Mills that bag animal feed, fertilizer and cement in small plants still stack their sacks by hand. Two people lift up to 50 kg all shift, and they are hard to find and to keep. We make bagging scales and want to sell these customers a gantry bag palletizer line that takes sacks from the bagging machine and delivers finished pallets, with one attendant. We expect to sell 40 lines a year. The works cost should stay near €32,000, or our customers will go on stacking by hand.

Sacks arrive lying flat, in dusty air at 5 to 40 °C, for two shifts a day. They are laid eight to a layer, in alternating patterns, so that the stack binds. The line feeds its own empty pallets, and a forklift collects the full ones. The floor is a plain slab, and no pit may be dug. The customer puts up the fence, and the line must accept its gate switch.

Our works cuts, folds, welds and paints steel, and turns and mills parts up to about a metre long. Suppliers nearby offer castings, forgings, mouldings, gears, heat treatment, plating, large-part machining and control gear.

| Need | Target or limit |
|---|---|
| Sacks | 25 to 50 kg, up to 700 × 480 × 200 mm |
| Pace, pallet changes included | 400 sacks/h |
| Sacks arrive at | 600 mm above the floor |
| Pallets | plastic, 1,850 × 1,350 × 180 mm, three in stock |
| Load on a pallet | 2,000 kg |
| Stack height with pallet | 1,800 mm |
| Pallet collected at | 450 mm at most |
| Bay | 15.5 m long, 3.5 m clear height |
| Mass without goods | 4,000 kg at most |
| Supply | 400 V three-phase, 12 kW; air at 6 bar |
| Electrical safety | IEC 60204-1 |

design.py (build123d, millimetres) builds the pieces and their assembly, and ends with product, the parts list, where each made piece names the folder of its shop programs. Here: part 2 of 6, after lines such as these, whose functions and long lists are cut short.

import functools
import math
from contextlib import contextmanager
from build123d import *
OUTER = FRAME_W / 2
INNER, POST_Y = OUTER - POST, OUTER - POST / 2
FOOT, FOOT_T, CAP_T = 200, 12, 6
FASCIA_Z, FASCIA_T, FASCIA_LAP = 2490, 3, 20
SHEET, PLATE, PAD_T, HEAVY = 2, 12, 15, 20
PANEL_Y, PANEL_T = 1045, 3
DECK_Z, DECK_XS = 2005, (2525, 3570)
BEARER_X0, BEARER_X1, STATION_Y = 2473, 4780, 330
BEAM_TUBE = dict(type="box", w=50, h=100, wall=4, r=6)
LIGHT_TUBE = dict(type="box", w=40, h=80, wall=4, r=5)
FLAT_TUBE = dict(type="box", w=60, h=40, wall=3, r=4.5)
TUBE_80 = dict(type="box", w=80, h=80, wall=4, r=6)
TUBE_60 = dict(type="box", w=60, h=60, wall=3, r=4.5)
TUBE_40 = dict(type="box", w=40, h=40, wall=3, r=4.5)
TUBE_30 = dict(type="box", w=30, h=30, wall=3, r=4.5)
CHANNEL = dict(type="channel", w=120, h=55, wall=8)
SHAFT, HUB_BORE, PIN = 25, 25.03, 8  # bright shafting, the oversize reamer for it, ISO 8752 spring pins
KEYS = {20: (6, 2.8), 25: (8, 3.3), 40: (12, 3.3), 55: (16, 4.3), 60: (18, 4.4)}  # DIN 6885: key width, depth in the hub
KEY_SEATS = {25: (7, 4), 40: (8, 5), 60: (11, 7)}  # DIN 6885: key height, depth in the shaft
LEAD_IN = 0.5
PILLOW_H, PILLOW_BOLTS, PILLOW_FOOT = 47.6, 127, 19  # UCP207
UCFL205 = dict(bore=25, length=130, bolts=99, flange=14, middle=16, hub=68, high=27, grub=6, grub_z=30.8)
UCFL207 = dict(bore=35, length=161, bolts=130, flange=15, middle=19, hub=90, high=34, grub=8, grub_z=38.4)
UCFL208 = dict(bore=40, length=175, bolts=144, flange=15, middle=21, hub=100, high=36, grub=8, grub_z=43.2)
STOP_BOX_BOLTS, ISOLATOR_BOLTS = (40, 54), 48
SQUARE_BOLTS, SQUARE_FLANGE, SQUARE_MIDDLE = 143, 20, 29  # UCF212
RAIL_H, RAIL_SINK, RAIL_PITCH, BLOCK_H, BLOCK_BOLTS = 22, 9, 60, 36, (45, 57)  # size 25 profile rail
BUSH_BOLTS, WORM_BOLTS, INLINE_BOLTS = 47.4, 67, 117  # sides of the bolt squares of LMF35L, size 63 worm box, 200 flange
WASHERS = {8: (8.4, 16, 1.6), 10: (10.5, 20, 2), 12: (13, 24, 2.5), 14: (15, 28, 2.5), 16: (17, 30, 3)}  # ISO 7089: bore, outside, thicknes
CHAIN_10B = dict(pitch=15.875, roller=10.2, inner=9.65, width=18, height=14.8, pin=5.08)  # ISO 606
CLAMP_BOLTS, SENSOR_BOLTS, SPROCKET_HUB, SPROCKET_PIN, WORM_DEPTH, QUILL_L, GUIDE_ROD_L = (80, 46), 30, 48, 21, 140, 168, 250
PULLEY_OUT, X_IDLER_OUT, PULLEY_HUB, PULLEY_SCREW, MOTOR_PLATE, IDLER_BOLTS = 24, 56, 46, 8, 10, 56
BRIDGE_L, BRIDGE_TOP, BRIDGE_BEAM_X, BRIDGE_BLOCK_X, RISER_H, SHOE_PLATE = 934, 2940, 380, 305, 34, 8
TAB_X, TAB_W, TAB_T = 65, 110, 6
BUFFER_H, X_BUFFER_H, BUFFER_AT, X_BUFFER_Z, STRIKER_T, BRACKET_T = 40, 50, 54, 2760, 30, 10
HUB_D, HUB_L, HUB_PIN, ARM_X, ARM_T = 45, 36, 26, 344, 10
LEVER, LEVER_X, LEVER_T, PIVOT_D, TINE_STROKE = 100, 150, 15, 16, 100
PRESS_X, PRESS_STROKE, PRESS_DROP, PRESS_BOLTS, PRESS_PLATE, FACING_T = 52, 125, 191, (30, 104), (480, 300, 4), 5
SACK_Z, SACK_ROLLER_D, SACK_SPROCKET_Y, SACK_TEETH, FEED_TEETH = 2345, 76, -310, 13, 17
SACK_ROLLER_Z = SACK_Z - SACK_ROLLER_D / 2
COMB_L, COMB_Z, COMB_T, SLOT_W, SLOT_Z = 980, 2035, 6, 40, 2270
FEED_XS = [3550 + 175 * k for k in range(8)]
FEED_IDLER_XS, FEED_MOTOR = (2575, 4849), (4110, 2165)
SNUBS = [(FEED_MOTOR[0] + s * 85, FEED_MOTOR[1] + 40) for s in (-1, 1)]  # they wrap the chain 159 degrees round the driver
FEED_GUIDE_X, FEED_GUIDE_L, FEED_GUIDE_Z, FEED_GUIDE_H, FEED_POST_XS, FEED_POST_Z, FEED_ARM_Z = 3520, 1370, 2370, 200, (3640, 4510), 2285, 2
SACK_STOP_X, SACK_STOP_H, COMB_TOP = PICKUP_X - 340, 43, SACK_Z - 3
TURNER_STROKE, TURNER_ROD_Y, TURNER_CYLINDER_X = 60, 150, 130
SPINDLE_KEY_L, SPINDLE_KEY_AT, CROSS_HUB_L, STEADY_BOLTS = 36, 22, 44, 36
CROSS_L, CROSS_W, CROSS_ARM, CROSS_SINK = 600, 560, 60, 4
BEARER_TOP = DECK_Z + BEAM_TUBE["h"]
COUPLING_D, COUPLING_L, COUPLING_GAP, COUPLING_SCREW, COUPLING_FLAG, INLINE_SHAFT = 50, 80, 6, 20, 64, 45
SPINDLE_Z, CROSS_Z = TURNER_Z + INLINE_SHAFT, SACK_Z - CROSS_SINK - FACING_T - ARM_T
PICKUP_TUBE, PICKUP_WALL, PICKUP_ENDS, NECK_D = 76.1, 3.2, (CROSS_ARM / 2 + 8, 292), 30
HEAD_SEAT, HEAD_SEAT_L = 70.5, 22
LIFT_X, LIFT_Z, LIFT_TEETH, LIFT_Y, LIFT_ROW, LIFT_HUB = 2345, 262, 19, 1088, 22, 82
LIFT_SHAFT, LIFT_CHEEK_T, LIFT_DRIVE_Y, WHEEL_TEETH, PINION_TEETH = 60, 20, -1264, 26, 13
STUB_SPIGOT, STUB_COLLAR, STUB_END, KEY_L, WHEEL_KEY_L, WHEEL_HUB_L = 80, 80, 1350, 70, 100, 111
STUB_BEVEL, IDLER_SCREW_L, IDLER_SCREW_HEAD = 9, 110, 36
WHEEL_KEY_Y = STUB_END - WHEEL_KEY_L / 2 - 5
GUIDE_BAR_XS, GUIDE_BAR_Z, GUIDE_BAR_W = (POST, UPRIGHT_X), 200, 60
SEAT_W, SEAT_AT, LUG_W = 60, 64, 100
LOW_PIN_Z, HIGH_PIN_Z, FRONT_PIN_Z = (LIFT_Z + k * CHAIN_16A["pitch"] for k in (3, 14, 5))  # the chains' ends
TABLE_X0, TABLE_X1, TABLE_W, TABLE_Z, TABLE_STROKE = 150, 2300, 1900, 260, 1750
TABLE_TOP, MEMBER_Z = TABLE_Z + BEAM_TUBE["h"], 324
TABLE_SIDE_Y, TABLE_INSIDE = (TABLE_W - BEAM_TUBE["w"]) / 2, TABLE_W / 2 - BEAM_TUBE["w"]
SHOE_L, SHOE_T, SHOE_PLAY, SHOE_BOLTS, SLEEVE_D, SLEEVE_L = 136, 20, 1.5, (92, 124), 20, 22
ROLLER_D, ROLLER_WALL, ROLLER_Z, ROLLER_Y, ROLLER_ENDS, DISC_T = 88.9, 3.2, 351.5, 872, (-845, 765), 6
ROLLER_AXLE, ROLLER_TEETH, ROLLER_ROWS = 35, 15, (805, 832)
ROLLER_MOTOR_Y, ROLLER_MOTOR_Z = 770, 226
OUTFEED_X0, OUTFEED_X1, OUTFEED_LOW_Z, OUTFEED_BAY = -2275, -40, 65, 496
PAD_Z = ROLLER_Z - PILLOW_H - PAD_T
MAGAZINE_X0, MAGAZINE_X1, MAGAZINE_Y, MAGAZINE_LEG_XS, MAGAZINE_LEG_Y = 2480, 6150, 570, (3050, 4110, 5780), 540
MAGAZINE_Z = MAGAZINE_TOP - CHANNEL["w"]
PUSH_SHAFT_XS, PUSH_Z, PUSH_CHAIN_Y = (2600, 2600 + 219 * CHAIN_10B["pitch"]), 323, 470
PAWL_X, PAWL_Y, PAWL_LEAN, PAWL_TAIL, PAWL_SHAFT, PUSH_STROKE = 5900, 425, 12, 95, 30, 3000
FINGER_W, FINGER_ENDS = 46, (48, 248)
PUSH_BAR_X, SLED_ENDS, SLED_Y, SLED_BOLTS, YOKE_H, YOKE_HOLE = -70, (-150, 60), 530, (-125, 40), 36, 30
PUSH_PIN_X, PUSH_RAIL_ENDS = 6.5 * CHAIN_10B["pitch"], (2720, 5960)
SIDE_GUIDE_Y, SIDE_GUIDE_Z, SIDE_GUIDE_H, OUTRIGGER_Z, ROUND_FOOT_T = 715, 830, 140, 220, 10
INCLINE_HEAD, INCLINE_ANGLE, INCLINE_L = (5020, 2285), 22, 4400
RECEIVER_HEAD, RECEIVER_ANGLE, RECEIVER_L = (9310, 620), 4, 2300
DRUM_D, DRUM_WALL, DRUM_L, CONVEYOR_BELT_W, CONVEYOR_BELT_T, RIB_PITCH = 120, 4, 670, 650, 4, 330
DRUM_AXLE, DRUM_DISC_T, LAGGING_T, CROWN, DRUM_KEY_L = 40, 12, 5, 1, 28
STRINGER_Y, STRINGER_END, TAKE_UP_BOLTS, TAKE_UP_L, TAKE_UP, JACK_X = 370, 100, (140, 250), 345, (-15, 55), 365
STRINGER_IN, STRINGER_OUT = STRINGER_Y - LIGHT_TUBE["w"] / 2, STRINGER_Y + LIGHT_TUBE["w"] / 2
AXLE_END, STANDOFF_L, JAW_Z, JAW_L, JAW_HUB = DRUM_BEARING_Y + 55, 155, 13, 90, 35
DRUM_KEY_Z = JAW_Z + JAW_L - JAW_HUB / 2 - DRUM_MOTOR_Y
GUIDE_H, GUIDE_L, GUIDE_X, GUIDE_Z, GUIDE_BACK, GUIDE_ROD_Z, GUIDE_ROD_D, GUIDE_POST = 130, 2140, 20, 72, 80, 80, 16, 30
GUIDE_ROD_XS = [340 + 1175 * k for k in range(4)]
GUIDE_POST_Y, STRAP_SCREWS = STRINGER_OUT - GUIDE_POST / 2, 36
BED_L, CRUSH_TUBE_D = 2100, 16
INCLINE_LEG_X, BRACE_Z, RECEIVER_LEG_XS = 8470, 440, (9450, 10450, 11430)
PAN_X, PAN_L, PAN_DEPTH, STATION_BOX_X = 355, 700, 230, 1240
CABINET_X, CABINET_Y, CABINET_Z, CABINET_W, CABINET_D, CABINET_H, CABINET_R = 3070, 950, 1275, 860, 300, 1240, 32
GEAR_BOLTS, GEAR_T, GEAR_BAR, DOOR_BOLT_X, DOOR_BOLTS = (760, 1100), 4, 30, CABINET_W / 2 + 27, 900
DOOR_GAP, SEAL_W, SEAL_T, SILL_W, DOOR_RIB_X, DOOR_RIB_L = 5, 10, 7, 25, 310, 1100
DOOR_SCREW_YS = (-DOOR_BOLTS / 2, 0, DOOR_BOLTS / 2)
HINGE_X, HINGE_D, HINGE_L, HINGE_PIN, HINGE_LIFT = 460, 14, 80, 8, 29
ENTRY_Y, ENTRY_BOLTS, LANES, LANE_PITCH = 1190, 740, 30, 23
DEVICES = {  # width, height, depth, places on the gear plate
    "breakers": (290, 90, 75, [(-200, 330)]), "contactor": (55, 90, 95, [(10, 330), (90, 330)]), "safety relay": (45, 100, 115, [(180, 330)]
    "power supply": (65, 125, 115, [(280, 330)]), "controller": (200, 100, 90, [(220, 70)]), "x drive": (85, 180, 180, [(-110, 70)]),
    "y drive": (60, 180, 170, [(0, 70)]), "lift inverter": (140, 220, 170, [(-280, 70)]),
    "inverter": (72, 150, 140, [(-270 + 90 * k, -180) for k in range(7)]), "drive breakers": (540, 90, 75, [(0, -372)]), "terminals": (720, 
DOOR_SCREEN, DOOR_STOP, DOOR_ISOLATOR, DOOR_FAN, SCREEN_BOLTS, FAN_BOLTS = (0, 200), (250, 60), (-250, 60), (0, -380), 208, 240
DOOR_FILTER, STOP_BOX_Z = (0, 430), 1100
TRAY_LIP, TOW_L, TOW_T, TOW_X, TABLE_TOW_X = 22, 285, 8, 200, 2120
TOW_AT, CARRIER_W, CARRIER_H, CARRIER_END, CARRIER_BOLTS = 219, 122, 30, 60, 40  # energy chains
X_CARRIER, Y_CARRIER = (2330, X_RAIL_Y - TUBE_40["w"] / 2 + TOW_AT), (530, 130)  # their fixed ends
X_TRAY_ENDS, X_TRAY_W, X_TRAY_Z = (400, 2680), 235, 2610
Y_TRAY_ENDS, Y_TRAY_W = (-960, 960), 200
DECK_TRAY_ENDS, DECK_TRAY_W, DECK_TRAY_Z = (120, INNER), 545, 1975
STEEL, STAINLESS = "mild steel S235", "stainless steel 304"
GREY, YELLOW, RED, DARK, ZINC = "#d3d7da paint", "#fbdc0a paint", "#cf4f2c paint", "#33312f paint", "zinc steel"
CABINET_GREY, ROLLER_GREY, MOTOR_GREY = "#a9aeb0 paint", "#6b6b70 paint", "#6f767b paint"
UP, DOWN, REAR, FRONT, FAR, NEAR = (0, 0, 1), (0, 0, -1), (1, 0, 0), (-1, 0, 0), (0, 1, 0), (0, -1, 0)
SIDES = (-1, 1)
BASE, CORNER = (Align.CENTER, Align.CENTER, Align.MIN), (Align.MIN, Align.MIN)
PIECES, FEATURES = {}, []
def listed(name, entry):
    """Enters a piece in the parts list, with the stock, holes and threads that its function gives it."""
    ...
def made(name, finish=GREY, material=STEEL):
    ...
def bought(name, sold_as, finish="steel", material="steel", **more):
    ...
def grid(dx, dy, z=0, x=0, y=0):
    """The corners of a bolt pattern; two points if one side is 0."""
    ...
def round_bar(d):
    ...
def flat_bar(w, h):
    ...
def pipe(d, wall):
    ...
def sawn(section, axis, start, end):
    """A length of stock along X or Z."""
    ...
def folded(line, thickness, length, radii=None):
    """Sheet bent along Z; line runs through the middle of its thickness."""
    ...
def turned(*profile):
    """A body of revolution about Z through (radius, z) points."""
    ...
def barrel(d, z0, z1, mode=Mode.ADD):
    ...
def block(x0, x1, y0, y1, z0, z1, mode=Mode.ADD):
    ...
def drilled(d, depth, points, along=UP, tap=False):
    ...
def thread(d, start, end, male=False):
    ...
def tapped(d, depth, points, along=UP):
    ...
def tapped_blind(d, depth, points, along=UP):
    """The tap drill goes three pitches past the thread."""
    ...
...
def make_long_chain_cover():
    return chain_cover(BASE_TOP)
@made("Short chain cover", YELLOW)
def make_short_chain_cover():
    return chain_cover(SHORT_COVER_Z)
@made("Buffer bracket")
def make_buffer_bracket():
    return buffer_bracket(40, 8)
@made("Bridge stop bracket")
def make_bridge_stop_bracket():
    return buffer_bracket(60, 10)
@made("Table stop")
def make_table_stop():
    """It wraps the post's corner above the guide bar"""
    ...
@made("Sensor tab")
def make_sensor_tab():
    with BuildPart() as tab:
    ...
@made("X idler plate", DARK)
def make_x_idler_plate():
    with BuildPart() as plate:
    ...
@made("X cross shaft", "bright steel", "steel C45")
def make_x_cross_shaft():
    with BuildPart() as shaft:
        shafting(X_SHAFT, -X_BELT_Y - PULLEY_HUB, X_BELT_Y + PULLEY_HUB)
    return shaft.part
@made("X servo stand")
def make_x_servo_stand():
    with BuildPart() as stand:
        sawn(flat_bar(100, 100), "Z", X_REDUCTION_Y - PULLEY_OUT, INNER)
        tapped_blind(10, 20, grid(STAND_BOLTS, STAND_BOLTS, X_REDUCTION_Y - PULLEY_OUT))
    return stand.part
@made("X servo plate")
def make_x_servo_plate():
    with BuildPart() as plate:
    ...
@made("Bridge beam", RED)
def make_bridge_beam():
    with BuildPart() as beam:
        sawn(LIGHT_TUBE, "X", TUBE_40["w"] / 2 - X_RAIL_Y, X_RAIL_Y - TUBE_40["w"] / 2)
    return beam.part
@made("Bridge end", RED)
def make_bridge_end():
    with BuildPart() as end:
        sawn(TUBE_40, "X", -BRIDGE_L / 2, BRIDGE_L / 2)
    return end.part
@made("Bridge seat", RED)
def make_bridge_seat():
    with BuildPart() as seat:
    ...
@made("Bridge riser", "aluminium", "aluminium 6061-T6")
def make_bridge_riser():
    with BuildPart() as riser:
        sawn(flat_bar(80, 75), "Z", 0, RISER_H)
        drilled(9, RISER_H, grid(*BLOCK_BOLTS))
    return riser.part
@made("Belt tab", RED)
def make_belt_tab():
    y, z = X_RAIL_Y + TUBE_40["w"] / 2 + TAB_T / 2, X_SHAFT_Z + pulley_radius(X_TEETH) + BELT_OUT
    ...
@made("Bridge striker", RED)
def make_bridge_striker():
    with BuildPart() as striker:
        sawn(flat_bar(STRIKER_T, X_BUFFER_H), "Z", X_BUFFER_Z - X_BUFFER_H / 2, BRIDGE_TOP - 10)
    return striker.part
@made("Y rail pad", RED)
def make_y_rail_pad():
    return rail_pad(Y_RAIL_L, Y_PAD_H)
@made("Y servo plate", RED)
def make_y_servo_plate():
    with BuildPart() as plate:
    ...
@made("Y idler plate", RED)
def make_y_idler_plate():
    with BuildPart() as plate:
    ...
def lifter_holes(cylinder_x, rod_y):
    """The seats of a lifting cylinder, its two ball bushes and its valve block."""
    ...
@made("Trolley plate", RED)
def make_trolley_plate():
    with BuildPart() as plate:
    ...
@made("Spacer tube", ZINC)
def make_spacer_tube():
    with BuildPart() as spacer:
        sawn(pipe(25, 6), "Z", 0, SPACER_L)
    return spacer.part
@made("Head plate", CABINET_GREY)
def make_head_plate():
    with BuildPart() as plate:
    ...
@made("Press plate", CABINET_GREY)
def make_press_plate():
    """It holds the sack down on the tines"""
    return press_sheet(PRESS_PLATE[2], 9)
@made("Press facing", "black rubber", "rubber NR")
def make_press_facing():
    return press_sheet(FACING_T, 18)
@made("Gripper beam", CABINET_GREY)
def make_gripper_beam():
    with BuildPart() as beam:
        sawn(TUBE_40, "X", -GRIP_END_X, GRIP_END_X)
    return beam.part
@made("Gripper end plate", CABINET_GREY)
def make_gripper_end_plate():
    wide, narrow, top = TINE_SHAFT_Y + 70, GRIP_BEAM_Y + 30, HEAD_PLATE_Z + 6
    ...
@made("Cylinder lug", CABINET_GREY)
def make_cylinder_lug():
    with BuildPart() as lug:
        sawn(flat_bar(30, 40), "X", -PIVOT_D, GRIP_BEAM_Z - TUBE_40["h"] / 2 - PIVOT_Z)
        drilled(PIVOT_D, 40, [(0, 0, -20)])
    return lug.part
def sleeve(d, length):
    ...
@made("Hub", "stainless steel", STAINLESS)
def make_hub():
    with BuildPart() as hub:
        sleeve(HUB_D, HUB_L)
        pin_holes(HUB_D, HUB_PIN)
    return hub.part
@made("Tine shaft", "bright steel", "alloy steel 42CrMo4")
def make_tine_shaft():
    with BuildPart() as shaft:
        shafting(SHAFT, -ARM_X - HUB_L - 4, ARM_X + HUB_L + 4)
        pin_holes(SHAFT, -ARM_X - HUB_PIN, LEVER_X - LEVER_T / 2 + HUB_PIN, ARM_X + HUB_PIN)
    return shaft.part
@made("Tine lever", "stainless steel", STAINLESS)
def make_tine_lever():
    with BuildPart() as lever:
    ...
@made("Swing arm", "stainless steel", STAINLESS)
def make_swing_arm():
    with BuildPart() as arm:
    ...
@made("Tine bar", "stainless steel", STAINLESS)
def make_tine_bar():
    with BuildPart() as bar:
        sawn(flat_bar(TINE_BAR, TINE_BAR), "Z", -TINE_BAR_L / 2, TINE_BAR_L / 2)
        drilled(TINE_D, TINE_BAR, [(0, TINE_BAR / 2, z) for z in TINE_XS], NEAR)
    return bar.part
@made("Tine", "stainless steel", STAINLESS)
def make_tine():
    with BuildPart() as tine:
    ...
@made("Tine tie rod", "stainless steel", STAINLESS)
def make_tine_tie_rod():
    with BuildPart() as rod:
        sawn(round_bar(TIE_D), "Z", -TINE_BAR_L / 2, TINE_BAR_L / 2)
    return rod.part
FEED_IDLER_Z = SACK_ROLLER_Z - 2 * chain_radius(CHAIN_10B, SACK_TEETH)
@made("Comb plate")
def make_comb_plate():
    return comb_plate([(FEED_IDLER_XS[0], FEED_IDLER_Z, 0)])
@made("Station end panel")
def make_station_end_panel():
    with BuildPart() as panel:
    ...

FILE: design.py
@made("Sack stop", DARK)
def make_sack_stop():
    """It bridges the rollers; the turner and the gripper lift the sack over it."""
    span = 2 * (STATION_Y + COMB_T)
    with BuildPart() as stop:
        with BuildSketch():
            with Locations((0, SACK_STOP_H)):
                RectangleRounded(span + 36, SACK_STOP_H + 25, 6, align=(Align.CENTER, Align.MAX))
            with Locations((0, 5)):
                Rectangle(span, 40, align=(Align.CENTER, Align.MAX), mode=Mode.SUBTRACT)
        extrude(amount=BRACKET_T)
    return stop.part


@made("Sprocket cover")
def make_sprocket_cover():
    """It keeps a turned sack off a pickup roller's teeth"""
    top = SACK_ROLLER_D / 2 + 3
    with BuildPart() as cover:
        folded([(-SHEET / 2, -16), (-SHEET / 2, top), (42, top)], SHEET, 66)
        drilled(11, SHEET, [(-SHEET, 0, 33)], REAR)
    return cover.part


@made("Pickup roller", ROLLER_GREY)
def make_pickup_roller():
    """One of a roller's two drums; the turning cross sinks between them."""
    with BuildPart() as tube:
        sawn(pipe(PICKUP_TUBE, PICKUP_WALL), "Z", *PICKUP_ENDS)
        with Locations((0, 0, PICKUP_ENDS[1])):
            CounterSinkHole(HEAD_SEAT / 2, HEAD_SEAT / 2 + LEAD_IN, HEAD_SEAT_L, 90)
    return tube.part


@made("Pickup roller disc", ROLLER_GREY)
def make_pickup_roller_disc():
    return flat_ring(NECK_D + 0.2, PICKUP_TUBE - 2 * PICKUP_WALL - 0.2, DISC_T)


@made("Pickup roller neck", ROLLER_GREY)
def make_pickup_roller_neck():
    with BuildPart() as neck:
        sawn(pipe(NECK_D, 4), "Z", -CROSS_ARM, CROSS_ARM)
    return neck.part


@made("Feed side plate", DARK)
def make_feed_side_plate():
    x0, x1, low = FEED_XS[0] - 70, FEED_IDLER_XS[1] + 30, BEARER_TOP - 25
    with BuildPart() as plate:
        with BuildSketch():
            with Locations((x0, SLOT_Z)):
                RectangleRounded(x1 - x0, COMB_TOP - SLOT_Z, 6, align=CORNER)
            with Locations(*[(x, SACK_ROLLER_Z + 20) for x in FEED_XS]):
                Circle(62)  # lobes shield the rollers' ends
            for x, width in ((x0 + 130, 40), (FEED_MOTOR[0], 220), (FEED_POST_XS[1], 40)):
                with Locations((x, low)):
                    Rectangle(width, SLOT_Z - low, align=(Align.CENTER, Align.MIN))
            with Locations((FEED_IDLER_XS[1], FEED_IDLER_Z + 25)):
                SlotCenterToCenter(50, 50, rotation=90)
            with Locations((FEED_IDLER_XS[1], FEED_IDLER_Z)):
                SlotOverall(27, 11, mode=Mode.SUBTRACT)  # slot to tension the chain
        extrude(amount=COMB_T)
        drilled(11, COMB_T, [(x, SACK_ROLLER_Z, 0) for x in FEED_XS] + [(x, z, 0) for x, z in SNUBS])
        worm_flange_holes(COMB_T, *FEED_MOTOR)
    return plate.part


def worm_flange_holes(thickness, x=0, y=0):
    drilled(45, thickness, [(x, y, 0)])
    drilled(9, thickness, grid(WORM_BOLTS, WORM_BOLTS, 0, x, y))


@made("Chain support bar")
def make_chain_support_bar():
    with BuildPart() as bar:
        sawn(flat_bar(30, 8), "X", FEED_IDLER_XS[0] + 50, FEED_IDLER_XS[1] - 50)
    return bar.part


@made("Turner deck plate")
def make_turner_deck_plate():
    with BuildPart() as plate:
        with BuildSketch():
            RectangleRounded(420, 2 * STATION_Y - 60, 12)
        extrude(amount=PLATE)
        drilled(SHAFT + 5, PLATE, [(0, 0, 0)])
        tapped(5, PLATE, grid(STEADY_BOLTS, STEADY_BOLTS))
        lifter_holes(TURNER_CYLINDER_X, TURNER_ROD_Y)
    return plate.part


@made("Turner lift plate", DARK)
def make_turner_lift_plate():
    with BuildPart() as plate:
        with BuildSketch():
            Circle(110)
            SlotCenterToCenter(2 * TURNER_ROD_Y, 60, rotation=90)
            SlotCenterPoint((TURNER_CYLINDER_X / 2, 0), (TURNER_CYLINDER_X, 0), 80)
        extrude(amount=PLATE)
        drilled(110.3, PLATE, [(0, 0, 0)])
        drilled(13, PLATE, [(TURNER_CYLINDER_X, 0, 0), *grid(0, 2 * TURNER_ROD_Y)])
        tapped(10, PLATE, grid(INLINE_BOLTS, INLINE_BOLTS))
    return plate.part


@made("Sleeve coupling", "blackened steel", "steel C45")
def make_sleeve_coupling():
    with BuildPart() as coupling:
        sleeve(COUPLING_D, COUPLING_L)
        keyed_bore(SHAFT, COUPLING_D, 0, COUPLING_L, COUPLING_SCREW)
        tapped(8, (COUPLING_D - SHAFT) / 2 + 2, [(0, COUPLING_D / 2, COUPLING_FLAG)], NEAR)
    return coupling.part


@made("Turner spindle", "bright steel", "steel C45")
def make_turner_spindle():
    with BuildPart() as spindle:
        shafting(SHAFT, SPINDLE_Z, CROSS_Z)
        key_seats(SHAFT, (SPINDLE_Z + SPINDLE_KEY_AT, SPINDLE_KEY_L), (CROSS_Z - SPINDLE_KEY_AT, SPINDLE_KEY_L))
        tapped_blind(8, 20, [(0, 0, CROSS_Z)], DOWN)
    return spindle.part


def cross_sheet(thickness, hole):
    with BuildPart() as cross:
        with BuildSketch():
            SlotOverall(CROSS_L, CROSS_ARM)
            SlotOverall(CROSS_W, CROSS_ARM, rotation=90)
            Circle(60)
        extrude(amount=thickness)
        drilled(hole, thickness, [(0, 0, 0)])
    return cross.part


@made("Turning cross", "stainless steel", STAINLESS)
def make_turning_cross():
    return cross_sheet(ARM_T, 9)


@made("Cross facing", "black rubber", "rubber NR")
def make_cross_facing():
    return cross_sheet(FACING_T, 18)


@made("Cross hub", "stainless steel", STAINLESS)
def make_cross_hub():
    with BuildPart() as hub:
        sleeve(HUB_D, CROSS_HUB_L)
        keyway(SHAFT, 0, CROSS_HUB_L)
    return hub.part


def sack_guide(length, height):
    half = SHEET / 2
    with BuildPart() as guide:
        folded([(16, half), (half, half), (half, height - half), (16, height - half)], SHEET, length)
    return guide.part


@made("Feed guide", YELLOW)
def make_feed_guide():
    return sack_guide(FEED_GUIDE_L, FEED_GUIDE_H)


@made("Incline guide", YELLOW)
def make_incline_guide():
    return sack_guide(GUIDE_L - 2, GUIDE_H)


@made("Guide arm", CABINET_GREY, "structural steel S355")
def make_guide_arm():
    with BuildPart() as arm:
        sawn(round_bar(GUIDE_ROD_D), "Z", SHEET - GUIDE_BACK, 230)
    return arm.part


def guide_post(height):
    with BuildPart() as post:
        sawn(flat_bar(GUIDE_POST, GUIDE_POST), "Z", -height, 22)
        drilled(GUIDE_ROD_D + 0.5, GUIDE_POST, [(0, GUIDE_POST / 2, 0)], NEAR)
        tapped(8, 20, [(0, 0, 22)], DOWN)
    return post.part


@made("Feed guide post", YELLOW)
def make_feed_guide_post():
    return guide_post(FEED_ARM_Z - FEED_POST_Z)


@made("Incline guide post", YELLOW)
def make_incline_guide_post():
    return guide_post(GUIDE_Z + GUIDE_ROD_Z - LIGHT_TUBE["h"] / 2)


@made("Guide post strap", DARK)
def make_guide_post_strap():
    with BuildPart() as strap:
        sawn(flat_bar(GUIDE_POST, TAB_T), "Z", -32, LIGHT_TUBE["h"] / 2 + 30)
        drilled(6.6, TAB_T, [(0, TAB_T / 2, s * STRAP_SCREWS / 2) for s in SIDES], NEAR)
    return strap.part


# ======== Lift shaft and table
@made("Lift drive stub", "bright steel", "structural steel S355")
def make_lift_drive_stub():
    """The near one carries the chain wheel, the far one the safety catch, each on two keys.
    The bevelled collar is butt-welded to the torque tube through its whole wall, with the spigot as backing"""
    shoulder, seat, spigot = LIFT_Y - LIFT_HUB / 2, LIFT_SHAFT / 2 - 0.01, LIFT_SHAFT / 2 - 0.1
    with BuildPart() as stub:
        turned((0, INNER - STUB_SPIGOT), (spigot - 1, INNER - STUB_SPIGOT), (spigot, INNER - STUB_SPIGOT + 1), (spigot, INNER), (STUB_COLLAR / 2 - STUB_BEVEL, INNER),
               (STUB_COLLAR / 2, INNER + STUB_BEVEL), (STUB_COLLAR / 2, shoulder), (seat, shoulder), (seat, STUB_END - 1), (seat - 1, STUB_END), (0, STUB_END))
        key_seats(LIFT_SHAFT, (LIFT_Y, KEY_L), (WHEEL_KEY_Y, WHEEL_KEY_L))
        key_seats(LIFT_SHAFT, (WHEEL_KEY_Y, WHEEL_KEY_L), side=-1)
        tapped_blind(16, 32, [(0, 0, STUB_END)], DOWN)
    return stub.part


@made("Shaft end plate", ZINC)
def make_shaft_end_plate():
    return flat_ring(17, 80, SHOE_PLATE)


@made("Lift torque tube", DARK, "structural steel S355")
def make_lift_torque_tube():
    with BuildPart() as tube:
        sawn(pipe(STUB_COLLAR, 10), "Z", -INNER, INNER)
    return tube.part


@made("Table side", RED)
def make_table_side():
    with BuildPart() as side:
        sawn(BEAM_TUBE, "X", TABLE_X0, TABLE_X1)
    return side.part


@made("Table end", RED)
def make_table_end():
    with BuildPart() as end:
        sawn(BEAM_TUBE, "X", -TABLE_INSIDE, TABLE_INSIDE)
    return end.part


@made("Table cross member", RED)
def make_table_cross_member():
    with BuildPart() as member:
        sawn(FLAT_TUBE, "X", -TABLE_INSIDE, TABLE_INSIDE)
    return member.part


def chain_lug(top):
    with BuildPart() as lug:
        with BuildSketch() as outline:
            with Locations((LUG_W / 2, TABLE_Z)):
                Rectangle(LIFT_Y + (LUG_W - TABLE_W) / 2, BEAM_TUBE["h"], align=(Align.MAX, Align.MIN))
                Rectangle(LUG_W, top - TABLE_Z, align=(Align.MAX, Align.MIN))
            fillet(outline.vertices().filter_by(lambda v: v.X > -LUG_W), 8)
        extrude(amount=PLATE)
    return lug.part


@made("Front chain lug", RED)
def make_front_chain_lug():
    return chain_lug(TABLE_TOP)


@made("Rear chain lug", RED)
def make_rear_chain_lug():
    return chain_lug(HIGH_PIN_Z - SEAT_AT + 15)


@made("Anchor seat", RED)
def make_anchor_seat():
    with BuildPart() as seat:
        sawn(flat_bar(SEAT_W, HEAVY), "X", -2 * LIFT_ROW, 2 * LIFT_ROW)
        drilled(17, HEAVY, grid(2 * LIFT_ROW, 0, -HEAVY / 2))
    return seat.part


@made("Shoe arm", RED)
def make_shoe_arm():
    inboard = TABLE_SIDE_Y - 12 - INNER + PLATE / 2
    with BuildPart() as arm:
        with BuildSketch() as outline:
            Polygon((50, 18), (50, -30), (150, inboard), (290, inboard), (290, -66), (135, 18), align=None)
            fillet(outline.vertices(), 6)
        extrude(amount=SHOE_PLATE)
        tapped(8, SHOE_PLATE, [(x, 0, 0) for x in SHOE_BOLTS])
    return arm.part


@made("Table guide shoe", "white plastic", "acetal (POM)")
def make_table_guide_shoe():
    with BuildPart() as shoe:
        with BuildSketch():
            with Locations((10, 0)):
                RectangleRounded(SHOE_L, 42, 3, align=(Align.MIN, Align.CENTER))
            Rectangle(GUIDE_BAR_W + 2 * SHOE_PLAY, PLATE + 2 * SHOE_PLAY, mode=Mode.SUBTRACT)
        extrude(amount=SHOE_T)
        drilled(SLEEVE_D, SHOE_T, [(x, 0, 0) for x in SHOE_BOLTS])
    return shoe.part


@made("Bearing pad")
def make_bearing_pad():
    with BuildPart() as pad:
        with BuildSketch():
            RectangleRounded(172, 2 * (TABLE_INSIDE - ROLLER_Y), 3)
        extrude(amount=PAD_T)
        tapped(12, PAD_T, grid(PILLOW_BOLTS, 0))
    return pad.part


@made("Table motor plate", RED)
def make_table_motor_plate():
    with BuildPart() as plate:
        with BuildSketch():
            with Locations((0, MEMBER_Z - ROLLER_MOTOR_Z)):
                RectangleRounded(120, 175, 8, align=(Align.CENTER, Align.MAX))
        extrude(amount=MOTOR_PLATE)
        worm_flange_holes(MOTOR_PLATE)
    return plate.part


# ======== Pallet rollers and outfeed
@made("Roller tube", ROLLER_GREY)
def make_roller_tube():
    with BuildPart() as tube:
        sawn(pipe(ROLLER_D, ROLLER_WALL), "Z", *ROLLER_ENDS)
    return tube.part


def end_disc(bore, axle, thickness):
    with BuildPart() as disc:
        Cylinder(bore / 2 - 0.1, thickness, align=BASE)
        drilled(axle + 0.2, thickness, [(0, 0, 0)])
        drilled(6, thickness, [((bore + axle) // 4, 0, 0)])  # vent
    return disc.part


@made("Roller disc", ROLLER_GREY)
def make_roller_disc():
    return end_disc(ROLLER_D - 2 * ROLLER_WALL, ROLLER_AXLE, DISC_T)


@made("Roller axle", "bright steel", "structural steel S355")
def make_roller_axle():
    with BuildPart() as axle:
        shafting(ROLLER_AXLE, -ROLLER_Y - 25, ROLLER_Y + 25)
    return axle.part


@made("Outfeed top rail")
def make_outfeed_top_rail():
    with BuildPart() as rail:
        sawn(TUBE_40, "X", OUTFEED_X0, OUTFEED_X1)
    return rail.part


@made("Outfeed low rail")
def make_outfeed_low_rail():
    with BuildPart() as rail:
        sawn(TUBE_40, "X", TUBE_40["w"] / 2, OUTFEED_BAY - TUBE_40["w"] / 2)
    return rail.part


@made("Outfeed tie")
def make_outfeed_tie():
    with BuildPart() as tie:
        sawn(TUBE_40, "X", TUBE_40["w"] / 2 - ROLLER_Y, ROLLER_Y - TUBE_40["w"] / 2)
    return tie.part


@made("Outfeed leg")
def make_outfeed_leg():
    with BuildPart() as leg:
        sawn(TUBE_40, "Z", CAP_T, PAD_Z - TUBE_40["h"])
    return leg.part


@made("Outfeed foot")
def make_outfeed_foot():
    with BuildPart() as foot:
        with BuildSketch():
            with Locations((0, 20)):
                RectangleRounded(54, 94, 5)
        extrude(amount=CAP_T)
        drilled(12, CAP_T, [(0, 46, 0), (0, 0, 0)])  # M10 floor anchor, drain
    return foot.part


@made("Outfeed motor stand")
def make_outfeed_motor_stand():
    with BuildPart() as stand:
        sawn(TUBE_40, "X", ROLLER_MOTOR_Y + MOTOR_PLATE, ROLLER_Y - TUBE_40["w"] / 2)
    return stand.part


@made("Outfeed motor plate")
def make_outfeed_motor_plate():
    low = OUTFEED_LOW_Z - 26
    with BuildPart() as plate:
        with BuildSketch():
            with Locations((-130, low - ROLLER_MOTOR_Z)):
                RectangleRounded(190, PAD_Z - low, 4, align=CORNER)
        extrude(amount=MOTOR_PLATE)
        worm_flange_holes(MOTOR_PLATE)
    return plate.part


# ======== Pallet magazine
def magazine_rail(side):
    """A channel along Z; its back lies on Y = 0, and X is the height from its middle, downward on the near side."""
    height = side * (PUSH_Z - MAGAZINE_Z - CHANNEL["w"] / 2)
    with BuildPart() as rail:
        sawn(CHANNEL, "Z", MAGAZINE_X0, MAGAZINE_X1)
        for x in PUSH_SHAFT_XS:
            if side < 0 and x == PUSH_SHAFT_XS[0]:
                drilled(45, CHANNEL["wall"], [(height, 0, x)], FAR)
                drilled(9, CHANNEL["wall"], [(height + u, 0, x + v) for u, v, _ in grid(WORM_BOLTS, WORM_BOLTS)], FAR)
            else:
                drilled(32, CHANNEL["wall"], [(height, 0, x)], FAR)
                drilled(15, CHANNEL["wall"], [(height, 0, x + s * UCFL205["bolts"] / 2) for s in SIDES], FAR)
    return rail.part


@made("Near magazine channel")
def make_near_magazine_channel():
    return magazine_rail(-1)


@made("Far magazine channel")
def make_far_magazine_channel():
    return magazine_rail(1)


@made("Magazine leg")
def make_magazine_leg():
    with BuildPart() as leg:
        sawn(TUBE_80, "Z", ROUND_FOOT_T, MAGAZINE_Z)
    return leg.part


def round_foot(d):
    with BuildPart() as foot:
        Cylinder(d / 2, ROUND_FOOT_T, align=BASE)
        drilled(14, ROUND_FOOT_T, [(0, 0, 0), *grid(d - 44, 0)])  # drain, M12 floor anchors
    return foot.part


@made("Round foot")
def make_round_foot():
    return round_foot(170)


@made("Magazine tie")
def make_magazine_tie():
    with BuildPart() as tie:
        sawn(FLAT_TUBE, "X", TUBE_80["w"] / 2 - MAGAZINE_LEG_Y, MAGAZINE_LEG_Y - TUBE_80["w"] / 2)
    return tie.part


@made("Outrigger")
def make_outrigger():
    with BuildPart() as outrigger:
        sawn(TUBE_40, "X", MAGAZINE_LEG_Y + TUBE_80["w"] / 2, SIDE_GUIDE_Y + CAP_T)
    return outrigger.part


@made("Side guide post")
def make_side_guide_post():
    with BuildPart() as post:
        sawn(TUBE_40, "Z", OUTRIGGER_Z - 30, SIDE_GUIDE_Z + SIDE_GUIDE_H + 60)
    return post.part


@made("Pallet side guide", YELLOW)
def make_pallet_side_guide():
    with BuildPart() as guide:
        with BuildSketch():
            with Locations((-40, 0)):
                RectangleRounded(410, SIDE_GUIDE_H, 10, align=CORNER)
        extrude(amount=CAP_T)
    return guide.part


def pusher_shaft(near_end):
    with BuildPart() as shaft:
        shafting(SHAFT, -MAGAZINE_Y - near_end, MAGAZINE_Y + 40)
        pin_holes(SHAFT, *[s * (PUSH_CHAIN_Y + SPROCKET_PIN) for s in SIDES])
    return shaft.part


@made("Pusher drive shaft", "bright steel", "steel C45")
def make_pusher_drive_shaft():
    return pusher_shaft(QUILL_L + 3)


@made("Pusher tail shaft", "bright steel", "steel C45")
def make_pusher_tail_shaft():
    return pusher_shaft(40)


@made("Pusher bar")
def make_pusher_bar():
    with BuildPart() as bar:
        sawn(TUBE_40, "X", -SLED_Y, SLED_Y)
    return bar.part


@made("Pusher yoke")
def make_pusher_yoke():
    """Both ends of a chain are anchored in its flanges"""
    with BuildPart() as yoke:
        sawn(CHANNEL, "Z", TUBE_40["h"] / 2, TUBE_40["h"] / 2 + YOKE_H)
        for s in SIDES:
            drilled(11, CHANNEL["wall"], [(s * CHANNEL["w"] / 2, YOKE_HOLE, chain_radius(CHAIN_10B, ROLLER_TEETH))], (-s, 0, 0))
    return yoke.part


@made("Pusher chain rail")
def make_pusher_chain_rail():
    """It carries a chain's lower strand"""
    with BuildPart() as rail:
        sawn(TUBE_40, "X", *PUSH_RAIL_ENDS)
    return rail.part


@made("Pusher cheek")
def make_pusher_cheek():
    with BuildPart() as cheek:
        with BuildSketch():
            with Locations((SLED_ENDS[0], 0)):
                RectangleRounded(SLED_ENDS[1] - SLED_ENDS[0], 70, 5, align=(Align.MIN, Align.CENTER))
        extrude(amount=BRACKET_T)
        drilled(PAWL_SHAFT + 0.5, BRACKET_T, [(0, 0, 0)])
        drilled(9, BRACKET_T, [(x, 0, 0) for x in SLED_BOLTS])
    return cheek.part


@made("Pusher shoe", "white plastic", "acetal (POM)")
def make_pusher_shoe():
    with BuildPart() as shoe:
        with BuildSketch():
            with Locations((SLED_ENDS[0], MAGAZINE_Z + CHANNEL["wall"] - PUSH_Z)):
                RectangleRounded(SLED_ENDS[1] - SLED_ENDS[0], CHANNEL["w"] - 2 * CHANNEL["wall"] - 1.2, 10, align=CORNER)
        extrude(amount=SHOE_T)
        tapped(8, SHOE_T, [(x, 0, 0) for x in SLED_BOLTS])
    return shoe.part


@made("Pusher stop")
def make_pusher_stop():
    """Welded to the channel's web and both flanges"""
    with BuildPart() as stop:
        Box(BUFFER_H + 2, CHANNEL["w"] - 2 * CHANNEL["wall"] - 0.4, BRACKET_T, align=BASE)
        tapped(8, BRACKET_T, [(0, 0, 0)])
    return stop.part


@made("Pawl shaft", "bright steel", "structural steel S355")
def make_pawl_shaft():
    with BuildPart() as shaft:
        sawn(round_bar(PAWL_SHAFT), "Z", 0.5 - SLED_Y - BRACKET_T, SLED_Y + BRACKET_T - 0.5)
    return shaft.part


@made("Pusher pawl", YELLOW)
def make_pusher_pawl():
    bar = TUBE_40["h"] / 2
    with BuildPart() as pawl:
        with BuildSketch():
            Circle(40)
            Rectangle(40, 2 * bar, align=(Align.MAX, Align.MAX))
            with Locations(Rot(0, 0, -PAWL_LEAN) * Pos(bar, -20)):
                RectangleRounded(FINGER_W, FINGER_ENDS[1] + 20, 8, align=CORNER)  # the finger folds flat under the next pallet
            with Locations((PUSH_BAR_X - 15, -bar)):
                RectangleRounded(15 - PUSH_BAR_X, 36, 4, align=(Align.MIN, Align.MAX))  # the heel bears under the bar
            SlotCenterPoint((0, -PAWL_TAIL / 2), (0, -PAWL_TAIL), 56)
        extrude(amount=PLATE)
        drilled(PAWL_SHAFT + 0.2, PLATE, [(0, 0, 0)])
    return pawl.part


@made("Pawl finger", YELLOW)
def make_pawl_finger():
    with BuildPart() as finger:
        sawn(FLAT_TUBE, "Z", *FINGER_ENDS)
    return finger.part


@made("Pawl weight", CABINET_GREY)
def make_pawl_weight():
    with BuildPart() as weight:
        sawn(round_bar(70), "Z", 0, 150)
    return weight.part


# ======== Belt conveyors
def stringer_holes(length):
    return [x for u in TAKE_UP_BOLTS for x in (u, length - u)]


@made("Crush tube")
def make_crush_tube():
    with BuildPart() as tube:
        sawn(pipe(CRUSH_TUBE_D, 2.5), "Z", 0, LIGHT_TUBE["w"])
    return tube.part


def stringer(length, straps=()):
    with BuildPart() as tube:
        sawn(LIGHT_TUBE, "X", STRINGER_END, length - STRINGER_END)
        drilled(CRUSH_TUBE_D, LIGHT_TUBE["w"], [(x, LIGHT_TUBE["w"] / 2, 0) for x in stringer_holes(length)], NEAR)
        for x in straps:
            drilled(6.6, LIGHT_TUBE["w"], [(x, LIGHT_TUBE["w"] / 2, s * STRAP_SCREWS / 2) for s in SIDES], NEAR)
    return tube.part


@made("Incline stringer")
def make_incline_stringer():
    return stringer(INCLINE_L, GUIDE_ROD_XS[1:])


@made("Receiver stringer", CABINET_GREY)
def make_receiver_stringer():
    return stringer(RECEIVER_L)


@made("Conveyor rung")
def make_conveyor_rung():
    with BuildPart() as rung:
        sawn(TUBE_40, "X", -STRINGER_IN, STRINGER_IN)
    return rung.part


@made("Slider bed")
def make_slider_bed():
    with BuildPart() as bed:
        with BuildSketch():
            RectangleRounded(BED_L - 2, CONVEYOR_BELT_W - 10, 5)
        extrude(amount=SHEET)
    return bed.part


def drum_bearing_holes():
    drilled(DRUM_AXLE + 8, PLATE, [(0, 0, 0)])
    tapped(14, PLATE, grid(UCFL208["bolts"], 0))

@made("Take-up plate", CABINET_GREY)
def make_take_up_plate():
    with BuildPart() as plate:
        with BuildSketch():
            RectangleRounded(TAKE_UP_L, 76, 12, align=(Align.MIN, Align.CENTER))
            RectangleRounded(186, 104, 35)
            with Locations(*[(x + sum(TAKE_UP) / 2, 0) for x in TAKE_UP_BOLTS]):
                SlotCenterToCenter(TAKE_UP[1] - TAKE_UP[0], 12, mode=Mode.SUBTRACT)
        extrude(amount=PLATE)
        drum_bearing_holes()
    return plate.part


@made("Jack pad", CABINET_GREY)
def make_jack_pad():
    with BuildPart() as pad:
        sawn(flat_bar(HEAVY, 30), "X", -HEAVY, 0)
    return pad.part


@made("Jack block")
def make_jack_block():
    with BuildPart() as jack:
        sawn(flat_bar(2 * HEAVY, 40), "X", 0, HEAVY)
        tapped(10, HEAVY, [(0, 0, 0)], REAR)
    return jack.part


@made("Drum motor plate", CABINET_GREY)
def make_drum_motor_plate():
    with BuildPart() as plate:
        with BuildSketch():
            Circle(102)
            RectangleRounded(TAKE_UP_BOLTS[1] + 30, 76, 12, align=(Align.MIN, Align.CENTER))
        extrude(amount=PLATE)
        drilled(11, PLATE, [(x, 0, 0) for x in TAKE_UP_BOLTS] + grid(INLINE_BOLTS, INLINE_BOLTS))
        drum_bearing_holes()
    return plate.part


@made("Motor standoff", ZINC)
def make_motor_standoff():
    with BuildPart() as standoff:
        sawn(round_bar(25), "Z", 0, STANDOFF_L)
        tapped_blind(10, 22, [(0, 0, 0)])
        tapped_blind(10, 22, [(0, 0, STANDOFF_L)], DOWN)
    return standoff.part


@made("Drum shell", ROLLER_GREY)
def make_drum_shell():
    with BuildPart() as shell:
        sawn(pipe(DRUM_D - 2 * LAGGING_T, DRUM_WALL), "Z", -DRUM_L / 2, DRUM_L / 2)
    return shell.part


@made("Drum disc", ROLLER_GREY)
def make_drum_disc():
    return end_disc(DRUM_D - 2 * (LAGGING_T + DRUM_WALL), DRUM_AXLE, DRUM_DISC_T)


@made("Idle drum axle", "bright steel", "structural steel S355")
def make_idle_drum_axle():
    with BuildPart() as axle:
        shafting(DRUM_AXLE, -AXLE_END, AXLE_END)
    return axle.part


@made("Drive drum axle", "bright steel", "structural steel S355")
def make_drive_drum_axle():
    with BuildPart() as axle:
        shafting(DRUM_AXLE, DRUM_KEY_Z - JAW_HUB / 2, AXLE_END)
        key_seats(DRUM_AXLE, (DRUM_KEY_Z, DRUM_KEY_L))
    return axle.part


def conveyor_leg(section, head, angle, x):
    """A leg at x, mitred to the underside of a sloping stringer."""
    top = head[1] - (x - head[0]) * math.tan(math.radians(angle)) - LIGHT_TUBE["h"] / 2 / math.cos(math.radians(angle))
    with BuildPart() as leg:
        sawn(section, "Z", ROUND_FOOT_T, top + section["w"])
        split(bisect_by=Plane(Pos(0, 0, top) * Rot(0, angle, 0)), keep=Keep.BOTTOM)
    FEATURES[-1]["stock"].update(to=top, end={"mitre": -angle})
    return leg.part


@made("Incline leg", YELLOW)
def make_incline_leg():
    return conveyor_leg(TUBE_60, INCLINE_HEAD, INCLINE_ANGLE, INCLINE_LEG_X)


@made("Incline foot", YELLOW)
def make_incline_foot():
    return round_foot(200)


@made("Incline brace")
def make_incline_brace():
    with BuildPart() as brace:
        sawn(TUBE_40, "X", TUBE_60["w"] / 2 - STRINGER_Y, STRINGER_Y - TUBE_60["w"] / 2)
    return brace.part


HANGER_AT, HANGER_BOLTS = (BEARER_X1 - 90, DECK_Z + 65), 125


@made("Hanger pad")
def make_hanger_pad():
    with BuildPart() as pad:
        with BuildSketch():
            RectangleRounded(HANGER_BOLTS + 45, 56, 3)
        extrude(amount=PLATE)
        tapped(10, PLATE, grid(HANGER_BOLTS, 0))
    return pad.part


@made("Incline hanger", YELLOW)
def make_incline_hanger():
    with BuildPart() as hanger:
        with BuildSketch() as outline:
            Polygon((-86, -25), (180, -25), (340, 90), (548, 62), (566, 105), (365, 186), (150, 55), (70, 55), (40, 215), (-86, 215), align=None)
            fillet(outline.vertices(), 15)
        extrude(amount=STRINGER_IN - STATION_Y - PLATE)
        drilled(12, STRINGER_IN - STATION_Y - PLATE, grid(HANGER_BOLTS, 0))
    return hanger.part


@made("Receiver head leg")
def make_receiver_head_leg():
    return conveyor_leg(TUBE_30, RECEIVER_HEAD, RECEIVER_ANGLE, RECEIVER_LEG_XS[0])


@made("Receiver middle leg")
def make_receiver_middle_leg():
    return conveyor_leg(TUBE_30, RECEIVER_HEAD, RECEIVER_ANGLE, RECEIVER_LEG_XS[1])


@made("Receiver tail leg")
def make_receiver_tail_leg():
    return conveyor_leg(TUBE_30, RECEIVER_HEAD, RECEIVER_ANGLE, RECEIVER_LEG_XS[2])


@made("Spill pan", CABINET_GREY)
def make_spill_pan():
    y = STRINGER_OUT + SHEET / 2
    with BuildPart() as pan:
        folded([(-y, 10), (-y, -PAN_DEPTH), (y, -PAN_DEPTH), (y, 10)], SHEET, PAN_L)
    return pan.part


@made("Stop station plate", CABINET_GREY)
def make_stop_station_plate():
    with BuildPart() as plate:
        with BuildSketch():
            with Locations((0, -30)):
                RectangleRounded(350, 350, 10)
        extrude(amount=CAP_T)
        tapped(6, CAP_T, grid(324, 0))
    return plate.part


# ======== Cable ways
def cable_tray(width, ends, carrier=None):
    half = SHEET / 2
    with BuildPart() as tray:
        folded([(half, TRAY_LIP), (half, half), (width - half, half), (width - half, TRAY_LIP)], SHEET, ends[1] - ends[0])
        if carrier:
            drilled(6.6, SHEET, [(carrier[0] + s * CARRIER_BOLTS / 2, 0, carrier[1]) for s in SIDES], FAR)
    return tray.part


@made("X cable tray")
def make_x_cable_tray():
    return cable_tray(X_TRAY_W, X_TRAY_ENDS, (X_CARRIER[1] - OUTER - FASCIA_T, X_CARRIER[0] - X_TRAY_ENDS[0]))


@made("Y cable tray", RED)
def make_y_cable_tray():
    return cable_tray(Y_TRAY_W, Y_TRAY_ENDS, (Y_CARRIER[0] - BRIDGE_BEAM_X - LIGHT_TUBE["w"] / 2, Y_TRAY_ENDS[1] - Y_CARRIER[1]))


@made("Deck cable tray")
def make_deck_cable_tray():
    return cable_tray(DECK_TRAY_W, DECK_TRAY_ENDS)


@made("Tow arm", RED)
def make_tow_arm():
    with BuildPart() as arm:
        with BuildSketch():
            RectangleRounded(60, TOW_L, 5, align=(Align.CENTER, Align.MIN))
        extrude(amount=TOW_T)
        tapped(6, TOW_T, grid(0, CARRIER_BOLTS, y=TOW_AT))
    return arm.part


# ======== Cabinet
@made("Cabinet shell", CABINET_GREY)
def make_cabinet_shell():
    x, back, front = (CABINET_W - SHEET) / 2, SHEET / 2, CABINET_D - SHEET / 2
    with BuildPart() as shell:
        folded([(-x - 42, front), (-x, front), (-x, back), (x, back), (x, front), (x + 42, front)], SHEET, CABINET_H,
               [1.5 * SHEET, CABINET_R - SHEET, CABINET_R - SHEET, 1.5 * SHEET])
        drilled(6, SHEET, [(DOOR_BOLT_X, CABINET_D, CABINET_H / 2 + y) for y in DOOR_SCREW_YS], NEAR)
    return shell.part


@made("Cabinet end", CABINET_GREY)
def make_cabinet_end():
    with BuildPart() as end:
        with BuildSketch() as outline:
            Rectangle(CABINET_W, CABINET_D, align=(Align.CENTER, Align.MIN))
            fillet(outline.vertices().group_by(Axis.Y)[0], CABINET_R)
            with Locations((0, ENTRY_Y - CABINET_Y)):
                RectangleRounded(LANES * LANE_PITCH + 10, 30, 5, mode=Mode.SUBTRACT)
        extrude(amount=SHEET)
        drilled(6, SHEET, grid(ENTRY_BOLTS, 0, y=ENTRY_Y - CABINET_Y))
    return end.part


@made("Gear plate bar", CABINET_GREY)
def make_gear_plate_bar():
    with BuildPart() as bar:
        sawn(flat_bar(20, GEAR_BAR), "X", -GEAR_BOLTS[0] / 2 - 20, GEAR_BOLTS[0] / 2 + 20)
        tapped(6, GEAR_BAR, grid(GEAR_BOLTS[0], 0, GEAR_BAR / 2), DOWN)
    return bar.part


@made("Gear plate", ZINC, "galvanised steel DX51D")
def make_gear_plate():
    with BuildPart() as plate:
        with BuildSketch():
            RectangleRounded(GEAR_BOLTS[0] + 40, GEAR_BOLTS[1] + 40, 5)
        extrude(amount=GEAR_T)
        drilled(7, GEAR_T, grid(*GEAR_BOLTS))
        tapped(4, GEAR_T, [p for _, height, _, places in DEVICES.values() for x, y in places for p in grid(0, height + 16, 0, x, y)])
    return plate.part


@made("Cabinet sill", CABINET_GREY)
def make_cabinet_sill():
    """The seal's seat along the roof and the floor"""
    with BuildPart() as sill:
        sawn(flat_bar(SILL_W, PANEL_T), "X", SHEET - CABINET_W / 2, CABINET_W / 2 - SHEET)
    return sill.part


@made("Door nut bar", CABINET_GREY)
def make_door_nut_bar():
    """The door is screwed down on it, which sets the seal's squeeze"""
    with BuildPart() as bar:
        sawn(flat_bar(20, DOOR_GAP), "X", -DOOR_RIB_L / 2, DOOR_RIB_L / 2)
        tapped(5, DOOR_GAP, [(y, 0, -DOOR_GAP / 2) for y in DOOR_SCREW_YS])
    return bar.part


@made("Door rib", CABINET_GREY)
def make_door_rib():
    with BuildPart() as rib:
        sawn(TUBE_30, "X", -DOOR_RIB_L / 2, DOOR_RIB_L / 2)
    return rib.part


@made("Cabinet front", CABINET_GREY)
def make_cabinet_front():
    edge = HINGE_X - HINGE_D / 2
    with BuildPart() as front:
        with BuildSketch():
            with Locations((edge, 0)):
                RectangleRounded(edge + DOOR_BOLT_X + 13, CABINET_H + 2 * SHEET, 5, align=(Align.MAX, Align.CENTER))
            with Locations(DOOR_SCREEN):
                Rectangle(192, 138, mode=Mode.SUBTRACT)  # 7 inch screen
            with Locations(DOOR_FAN, DOOR_FILTER):
                RectangleRounded(223, 223, 5, mode=Mode.SUBTRACT)
        extrude(amount=SHEET)
        drilled(22.3, SHEET, [(*DOOR_STOP, 0), (*DOOR_ISOLATOR, 0)])  # IEC 60947-5-1 panel holes
        drilled(6, SHEET, [(-DOOR_BOLT_X, y, 0) for y in DOOR_SCREW_YS])
        drilled(4.5, SHEET, door_bolts(0) + grid(ISOLATOR_BOLTS, ISOLATOR_BOLTS, 0, *DOOR_ISOLATOR))
    return front.part


def door_bolts(z):
    return grid(SCREEN_BOLTS, 0, z, *DOOR_SCREEN) + grid(FAN_BOLTS, FAN_BOLTS, z, *DOOR_FAN) + grid(FAN_BOLTS, FAN_BOLTS, z, *DOOR_FILTER)


# ======== Bought: fasteners and bearings
@functools.cache
def screw(kind, d, length, locked=False):
    standard, head, high = {"Cap": ("ISO4762", {4: 7, 5: 8.5, 6: 10, 8: 13, 10: 16, 12: 18, 14: 21, 16: 24, 20: 30}[d], d), "Button": ("ISO7380", 1.75 * d, 0.55 * d), "Set": ("ISO4026", 0, 0)}[kind]
    lock = ", thread lock" if locked or d >= 6 and length <= 2.5 * d else ""  # short screws stretch too little to stay tight

    @listed(f"{kind} screw M{d}x{length}{lock}", {"bought": f"{standard} M{d}x{length}"})
    def make_screw():
        with BuildPart() as part:
            barrel(d, -length, 0)
            if head:
                barrel(head, 0, high)
            with BuildSketch(Plane.XY.offset(high)):
                RegularPolygon((0.45 if kind == "Cap" else 0.29) * d, 6)
            extrude(amount=-0.4 * d, mode=Mode.SUBTRACT)
        return part.part
    return make_screw


@functools.cache
def nut(d):
    flats, high, overall = {4: (7, 3.2, 5), 5: (8, 4.7, 6.2), 6: (10, 5.2, 7), 10: (16, 8.4, 11.4), 12: (18, 10.8, 14.4), 14: (21, 12.8, 17), 16: (24, 14.8, 19.6)}[d]

    @listed(f"Lock nut M{d}", {"bought": f"ISO10511 M{d}"})
    def make_nut():
        with BuildPart() as part:
            with BuildSketch():
                RegularPolygon(flats / 2, 6, major_radius=False)
            extrude(amount=high)
            barrel(0.87 * flats, high, overall)
            barrel(d, 0, overall, Mode.SUBTRACT)
        return part.part
    return make_nut


def hexagon(flats, high):
    with BuildSketch() as face:
        RegularPolygon(flats / 2, 6, major_radius=False)
    extrude(face.sketch, amount=high)


@functools.cache
def thin_nut(d):
    @listed(f"Thin nut M{d}", {"bought": f"ISO4035 M{d}"})
    def make_thin_nut():
        with BuildPart() as part:
            hexagon({10: 16, 16: 24}[d], d / 2)
            barrel(d, 0, d / 2, Mode.SUBTRACT)
        return part.part
    return make_thin_nut


@listed("Jack screw", {"bought": "ISO4017 M10x100"})
def make_jack_screw():
    with BuildPart() as part:
        hexagon(16, 6.4)
        barrel(10, -100, 0)
    return part.part


@bought("Countersunk screw M20x110, thread lock", "countersunk socket screw DIN 7991 M20 x 110, 10.9", "blackened steel")
def make_idler_screw():
    """Z0 is the top of the head's cone."""
    d, rim = 20, 0.5
    neck, tip = (d - IDLER_SCREW_HEAD) / 2, rim - IDLER_SCREW_L
    with BuildPart() as part:
        turned((0, tip), (d / 2, tip), (d / 2, neck), (IDLER_SCREW_HEAD / 2, 0), (IDLER_SCREW_HEAD / 2, rim), (0, rim))
        thread(d, (0, 0, tip), (0, 0, tip + 46), male=True)
        with BuildSketch(Plane.XY.offset(rim)):
            RegularPolygon(6, 6, major_radius=False)
        extrude(amount=-6, mode=Mode.SUBTRACT)
    return part.part


def flat_ring(bore, outside, thickness):
    with BuildPart() as ring:
        barrel(outside, 0, thickness)
        barrel(bore, 0, thickness, Mode.SUBTRACT)
    return ring.part


@functools.cache
def washer(d):
    return listed(f"Washer M{d}", {"bought": f"ISO7089 M{d}"})(lambda: flat_ring(*WASHERS[d]))


make_wide_washer = bought("Wide washer", "hardened washer DIN 6340 M8, 8.4 x 23 x 4", ZINC)(lambda: flat_ring(8.4, 23, 4))
make_rod_washer = bought("Rod stop washer", "washer DIN 440 M12, 13.5 x 44 x 4", ZINC)(lambda: flat_ring(13.5, 44, 4))
make_slide_washer = bought("Slide washer", "hardened washer DIN 6340 M16, 17 x 45 x 6", ZINC)(lambda: flat_ring(17, 45, 6))


@bought("Shoe sleeve", "flanged compression limiter for a 20 mm hole, bore 14, 22 long", ZINC)
def make_shoe_sleeve():
    """Its wide bore lets the shoe be set 3 mm each way."""
    with BuildPart() as limiter:
        barrel(SLEEVE_D - 0.2, 0, SHOE_T)
        barrel(26, SHOE_T, SLEEVE_L)
        barrel(14, 0, SLEEVE_L, Mode.SUBTRACT)
    return limiter.part


def spring_pin(length):
    with BuildPart() as pin:
        barrel(PIN + 0.04, -length / 2, length / 2)
        barrel(PIN - 3, -length / 2, length / 2, Mode.SUBTRACT)
    return pin.part


make_spring_pin = bought("Spring pin", "spring pin ISO 8752 8 x 45", "blackened steel", "spring steel")(lambda: spring_pin(45))


def parallel_key(name, d, length):
    width, height = KEYS[d][0], KEY_SEATS[d][0]

    @bought(name, f"parallel key DIN6885 A {width} x {height} x {length}, steel C45")
    def make_key():
        with BuildPart() as part:
            with BuildSketch():
                SlotOverall(length - 0.02, width - 0.02)
            extrude(amount=height)
        return part.part
    return make_key


make_lift_key = parallel_key("Lift key", LIFT_SHAFT, KEY_L)
make_wheel_key = parallel_key("Lift wheel key", LIFT_SHAFT, WHEEL_KEY_L)
make_spindle_key = parallel_key("Spindle key", SHAFT, SPINDLE_KEY_L)
make_drum_key = parallel_key("Drum key", DRUM_AXLE, DRUM_KEY_L)


def shoulder_screw(length):
    with BuildPart() as pivot:
        barrel(24, 0, 11)
        barrel(PIVOT_D - 0.06, -length, 0)
        barrel(12, -length - 18, -length)
        thread(12, (0, 0, -length), (0, 0, -length - 18), male=True)
        with BuildSketch(Plane.XY.offset(11)):
            RegularPolygon(4.6, 6)
        extrude(amount=-6, mode=Mode.SUBTRACT)
    return pivot.part


PIVOT_LS = (70, 35)
make_pivot_screw = bought("Pivot screw", "shoulder screw ISO 7379 16 x 70, M12", "blackened steel")(lambda: shoulder_screw(PIVOT_LS[0]))
make_fork_screw = bought("Fork pivot screw", "shoulder screw ISO 7379 16 x 35, M12", "blackened steel")(lambda: shoulder_screw(PIVOT_LS[1]))


UC205 = dict(bore=25, rim=33.7, short=14.3, long=19.8, grub=6, grub_at=14.8)
UC207 = dict(bore=35, rim=47, short=17.5, long=25.4, grub=8, grub_at=19.4)
UC208 = dict(bore=40, rim=53, short=19, long=30.2, grub=8, grub_at=22.2)
UC212 = dict(bore=60, rim=76, short=25.4, long=39.7, grub=10, grub_at=29.7)
PILLOW = "cast pillow block with insert ball bearing UC207, bore 35"
SQUARE = "cast four-bolt flange unit with insert ball bearing UC212, bore 60"


def insert_ring(size, middle):
    with BuildPart() as ring:
        race(size["rim"], middle - size["short"], middle + size["long"], middle)
        barrel(size["bore"], middle - 50, middle + 50, Mode.SUBTRACT)
        tapped(size["grub"], (size["rim"] - size["bore"]) / 2 + 1, [(0, size["rim"] / 2, middle + size["grub_at"])], NEAR)
    return ring.part

@bought("Pillow block", PILLOW, MOTOR_GREY, "cast iron", grams=1350)
def make_pillow_block():
    with BuildPart() as housing:
        with BuildSketch():
            Circle(45.5)
            Polygon((-51, -PILLOW_H), (51, -PILLOW_H), (45, 0), (-45, 0), align=None)
        extrude(amount=15, both=True)
        block(-83.5, 83.5, -PILLOW_H, PILLOW_FOOT - PILLOW_H, -24, 24)
        race(UC207["rim"], -20, 20, 0, room=True)
        with Locations(Rot(-90, 0, 0)):
            barrel(7, 44, 53)  # grease nipple
        drilled(14, PILLOW_FOOT, grid(PILLOW_BOLTS, 0, y=-PILLOW_H), FAR)
    return housing.part


@bought("Pillow block inner ring", PILLOW, "bright steel", "bearing steel 100Cr6", grams=250)
def make_pillow_ring():
    return insert_ring(UC207, 0)


def oval_unit(name, size, insert):
    """The housing and the inner ring of a two-bolt flange unit; its holes take M14."""
    sold_as = f"cast two-bolt flange unit with insert ball bearing UC2{size['bore'] // 5:02}, bore {size['bore']}"

    @bought(name, sold_as, "#3d4a48 paint", "cast iron", grams={25: 560, 35: 1000, 40: 1250}[size["bore"]])
    def make_housing():
        x, y = size["bolts"] / 2 + 5, size["hub"] / 2 - 1
        with BuildPart() as housing:
            with BuildSketch():
                Polygon((-x, -14), (0, -y), (x, -14), (x, 14), (0, y), (-x, 14), align=None)
                with GridLocations(size["bolts"], 0, 2, 1):
                    Circle((size["length"] - size["bolts"]) / 2)
            extrude(amount=size["flange"])
            barrel(size["hub"], 0, size["high"])
            race(insert["rim"], 0, size["high"], size["middle"], room=True)
            drilled(16, size["flange"], grid(size["bolts"], 0))
        return housing.part
    return make_housing, bought(f"{name} inner ring", sold_as, "bright steel", "bearing steel 100Cr6")(lambda: insert_ring(insert, size["middle"]))


OVAL_UNITS = {25: oval_unit("Oval flange bearing", UCFL205, UC205), 35: oval_unit("X shaft bearing", UCFL207, UC207), 40: oval_unit("Drum bearing", UCFL208, UC208)}


@bought("Lift bearing", SQUARE, "#3d4a48 paint", "cast iron", grams=3600)
def make_lift_bearing():
    with BuildPart() as housing:
        with BuildSketch():
            RectangleRounded(175, 175, 16)
        extrude(amount=SQUARE_FLANGE)
        barrel(135, 0, 48)
        race(UC212["rim"], 0, 48, SQUARE_MIDDLE, room=True)
        drilled(18, SQUARE_FLANGE, grid(SQUARE_BOLTS, SQUARE_BOLTS))
    return housing.part


@bought("Lift bearing inner ring", SQUARE, "bright steel", "bearing steel 100Cr6", grams=800)
def make_lift_ring():
    return insert_ring(UC212, SQUARE_MIDDLE)


def rail_section(play):
    w, waist = 11.5 + play, 8.3 + play
    with BuildSketch(Plane.YZ) as face:
        Polygon((0, 0), (w, 0), (w, 10), (waist, 12.8), (waist, 15), (w, 17.6), (w, RAIL_H + play), (0, RAIL_H + play), align=None)
        mirror(about=Plane.YZ)
    return face.sketch


def profile_rail(length):
    with BuildPart() as rail:
        extrude(rail_section(0), amount=length / 2, both=True)
        with Locations(*rail_holes(length, RAIL_H)):
            CounterBoreHole(3.5, 5.5, RAIL_SINK, RAIL_H)
    return rail.part


def rail_block():
    with BuildPart() as carriage:
        block(-42, 42, -23, 23, 5.5, BLOCK_H - 1.5)
        block(-29, 29, -35, 35, BLOCK_H - 14, BLOCK_H)
        extrude(rail_section(0.1), amount=42, both=True, mode=Mode.SUBTRACT)
        tapped(8, 14, grid(*BLOCK_BOLTS, BLOCK_H), DOWN)
    return carriage.part
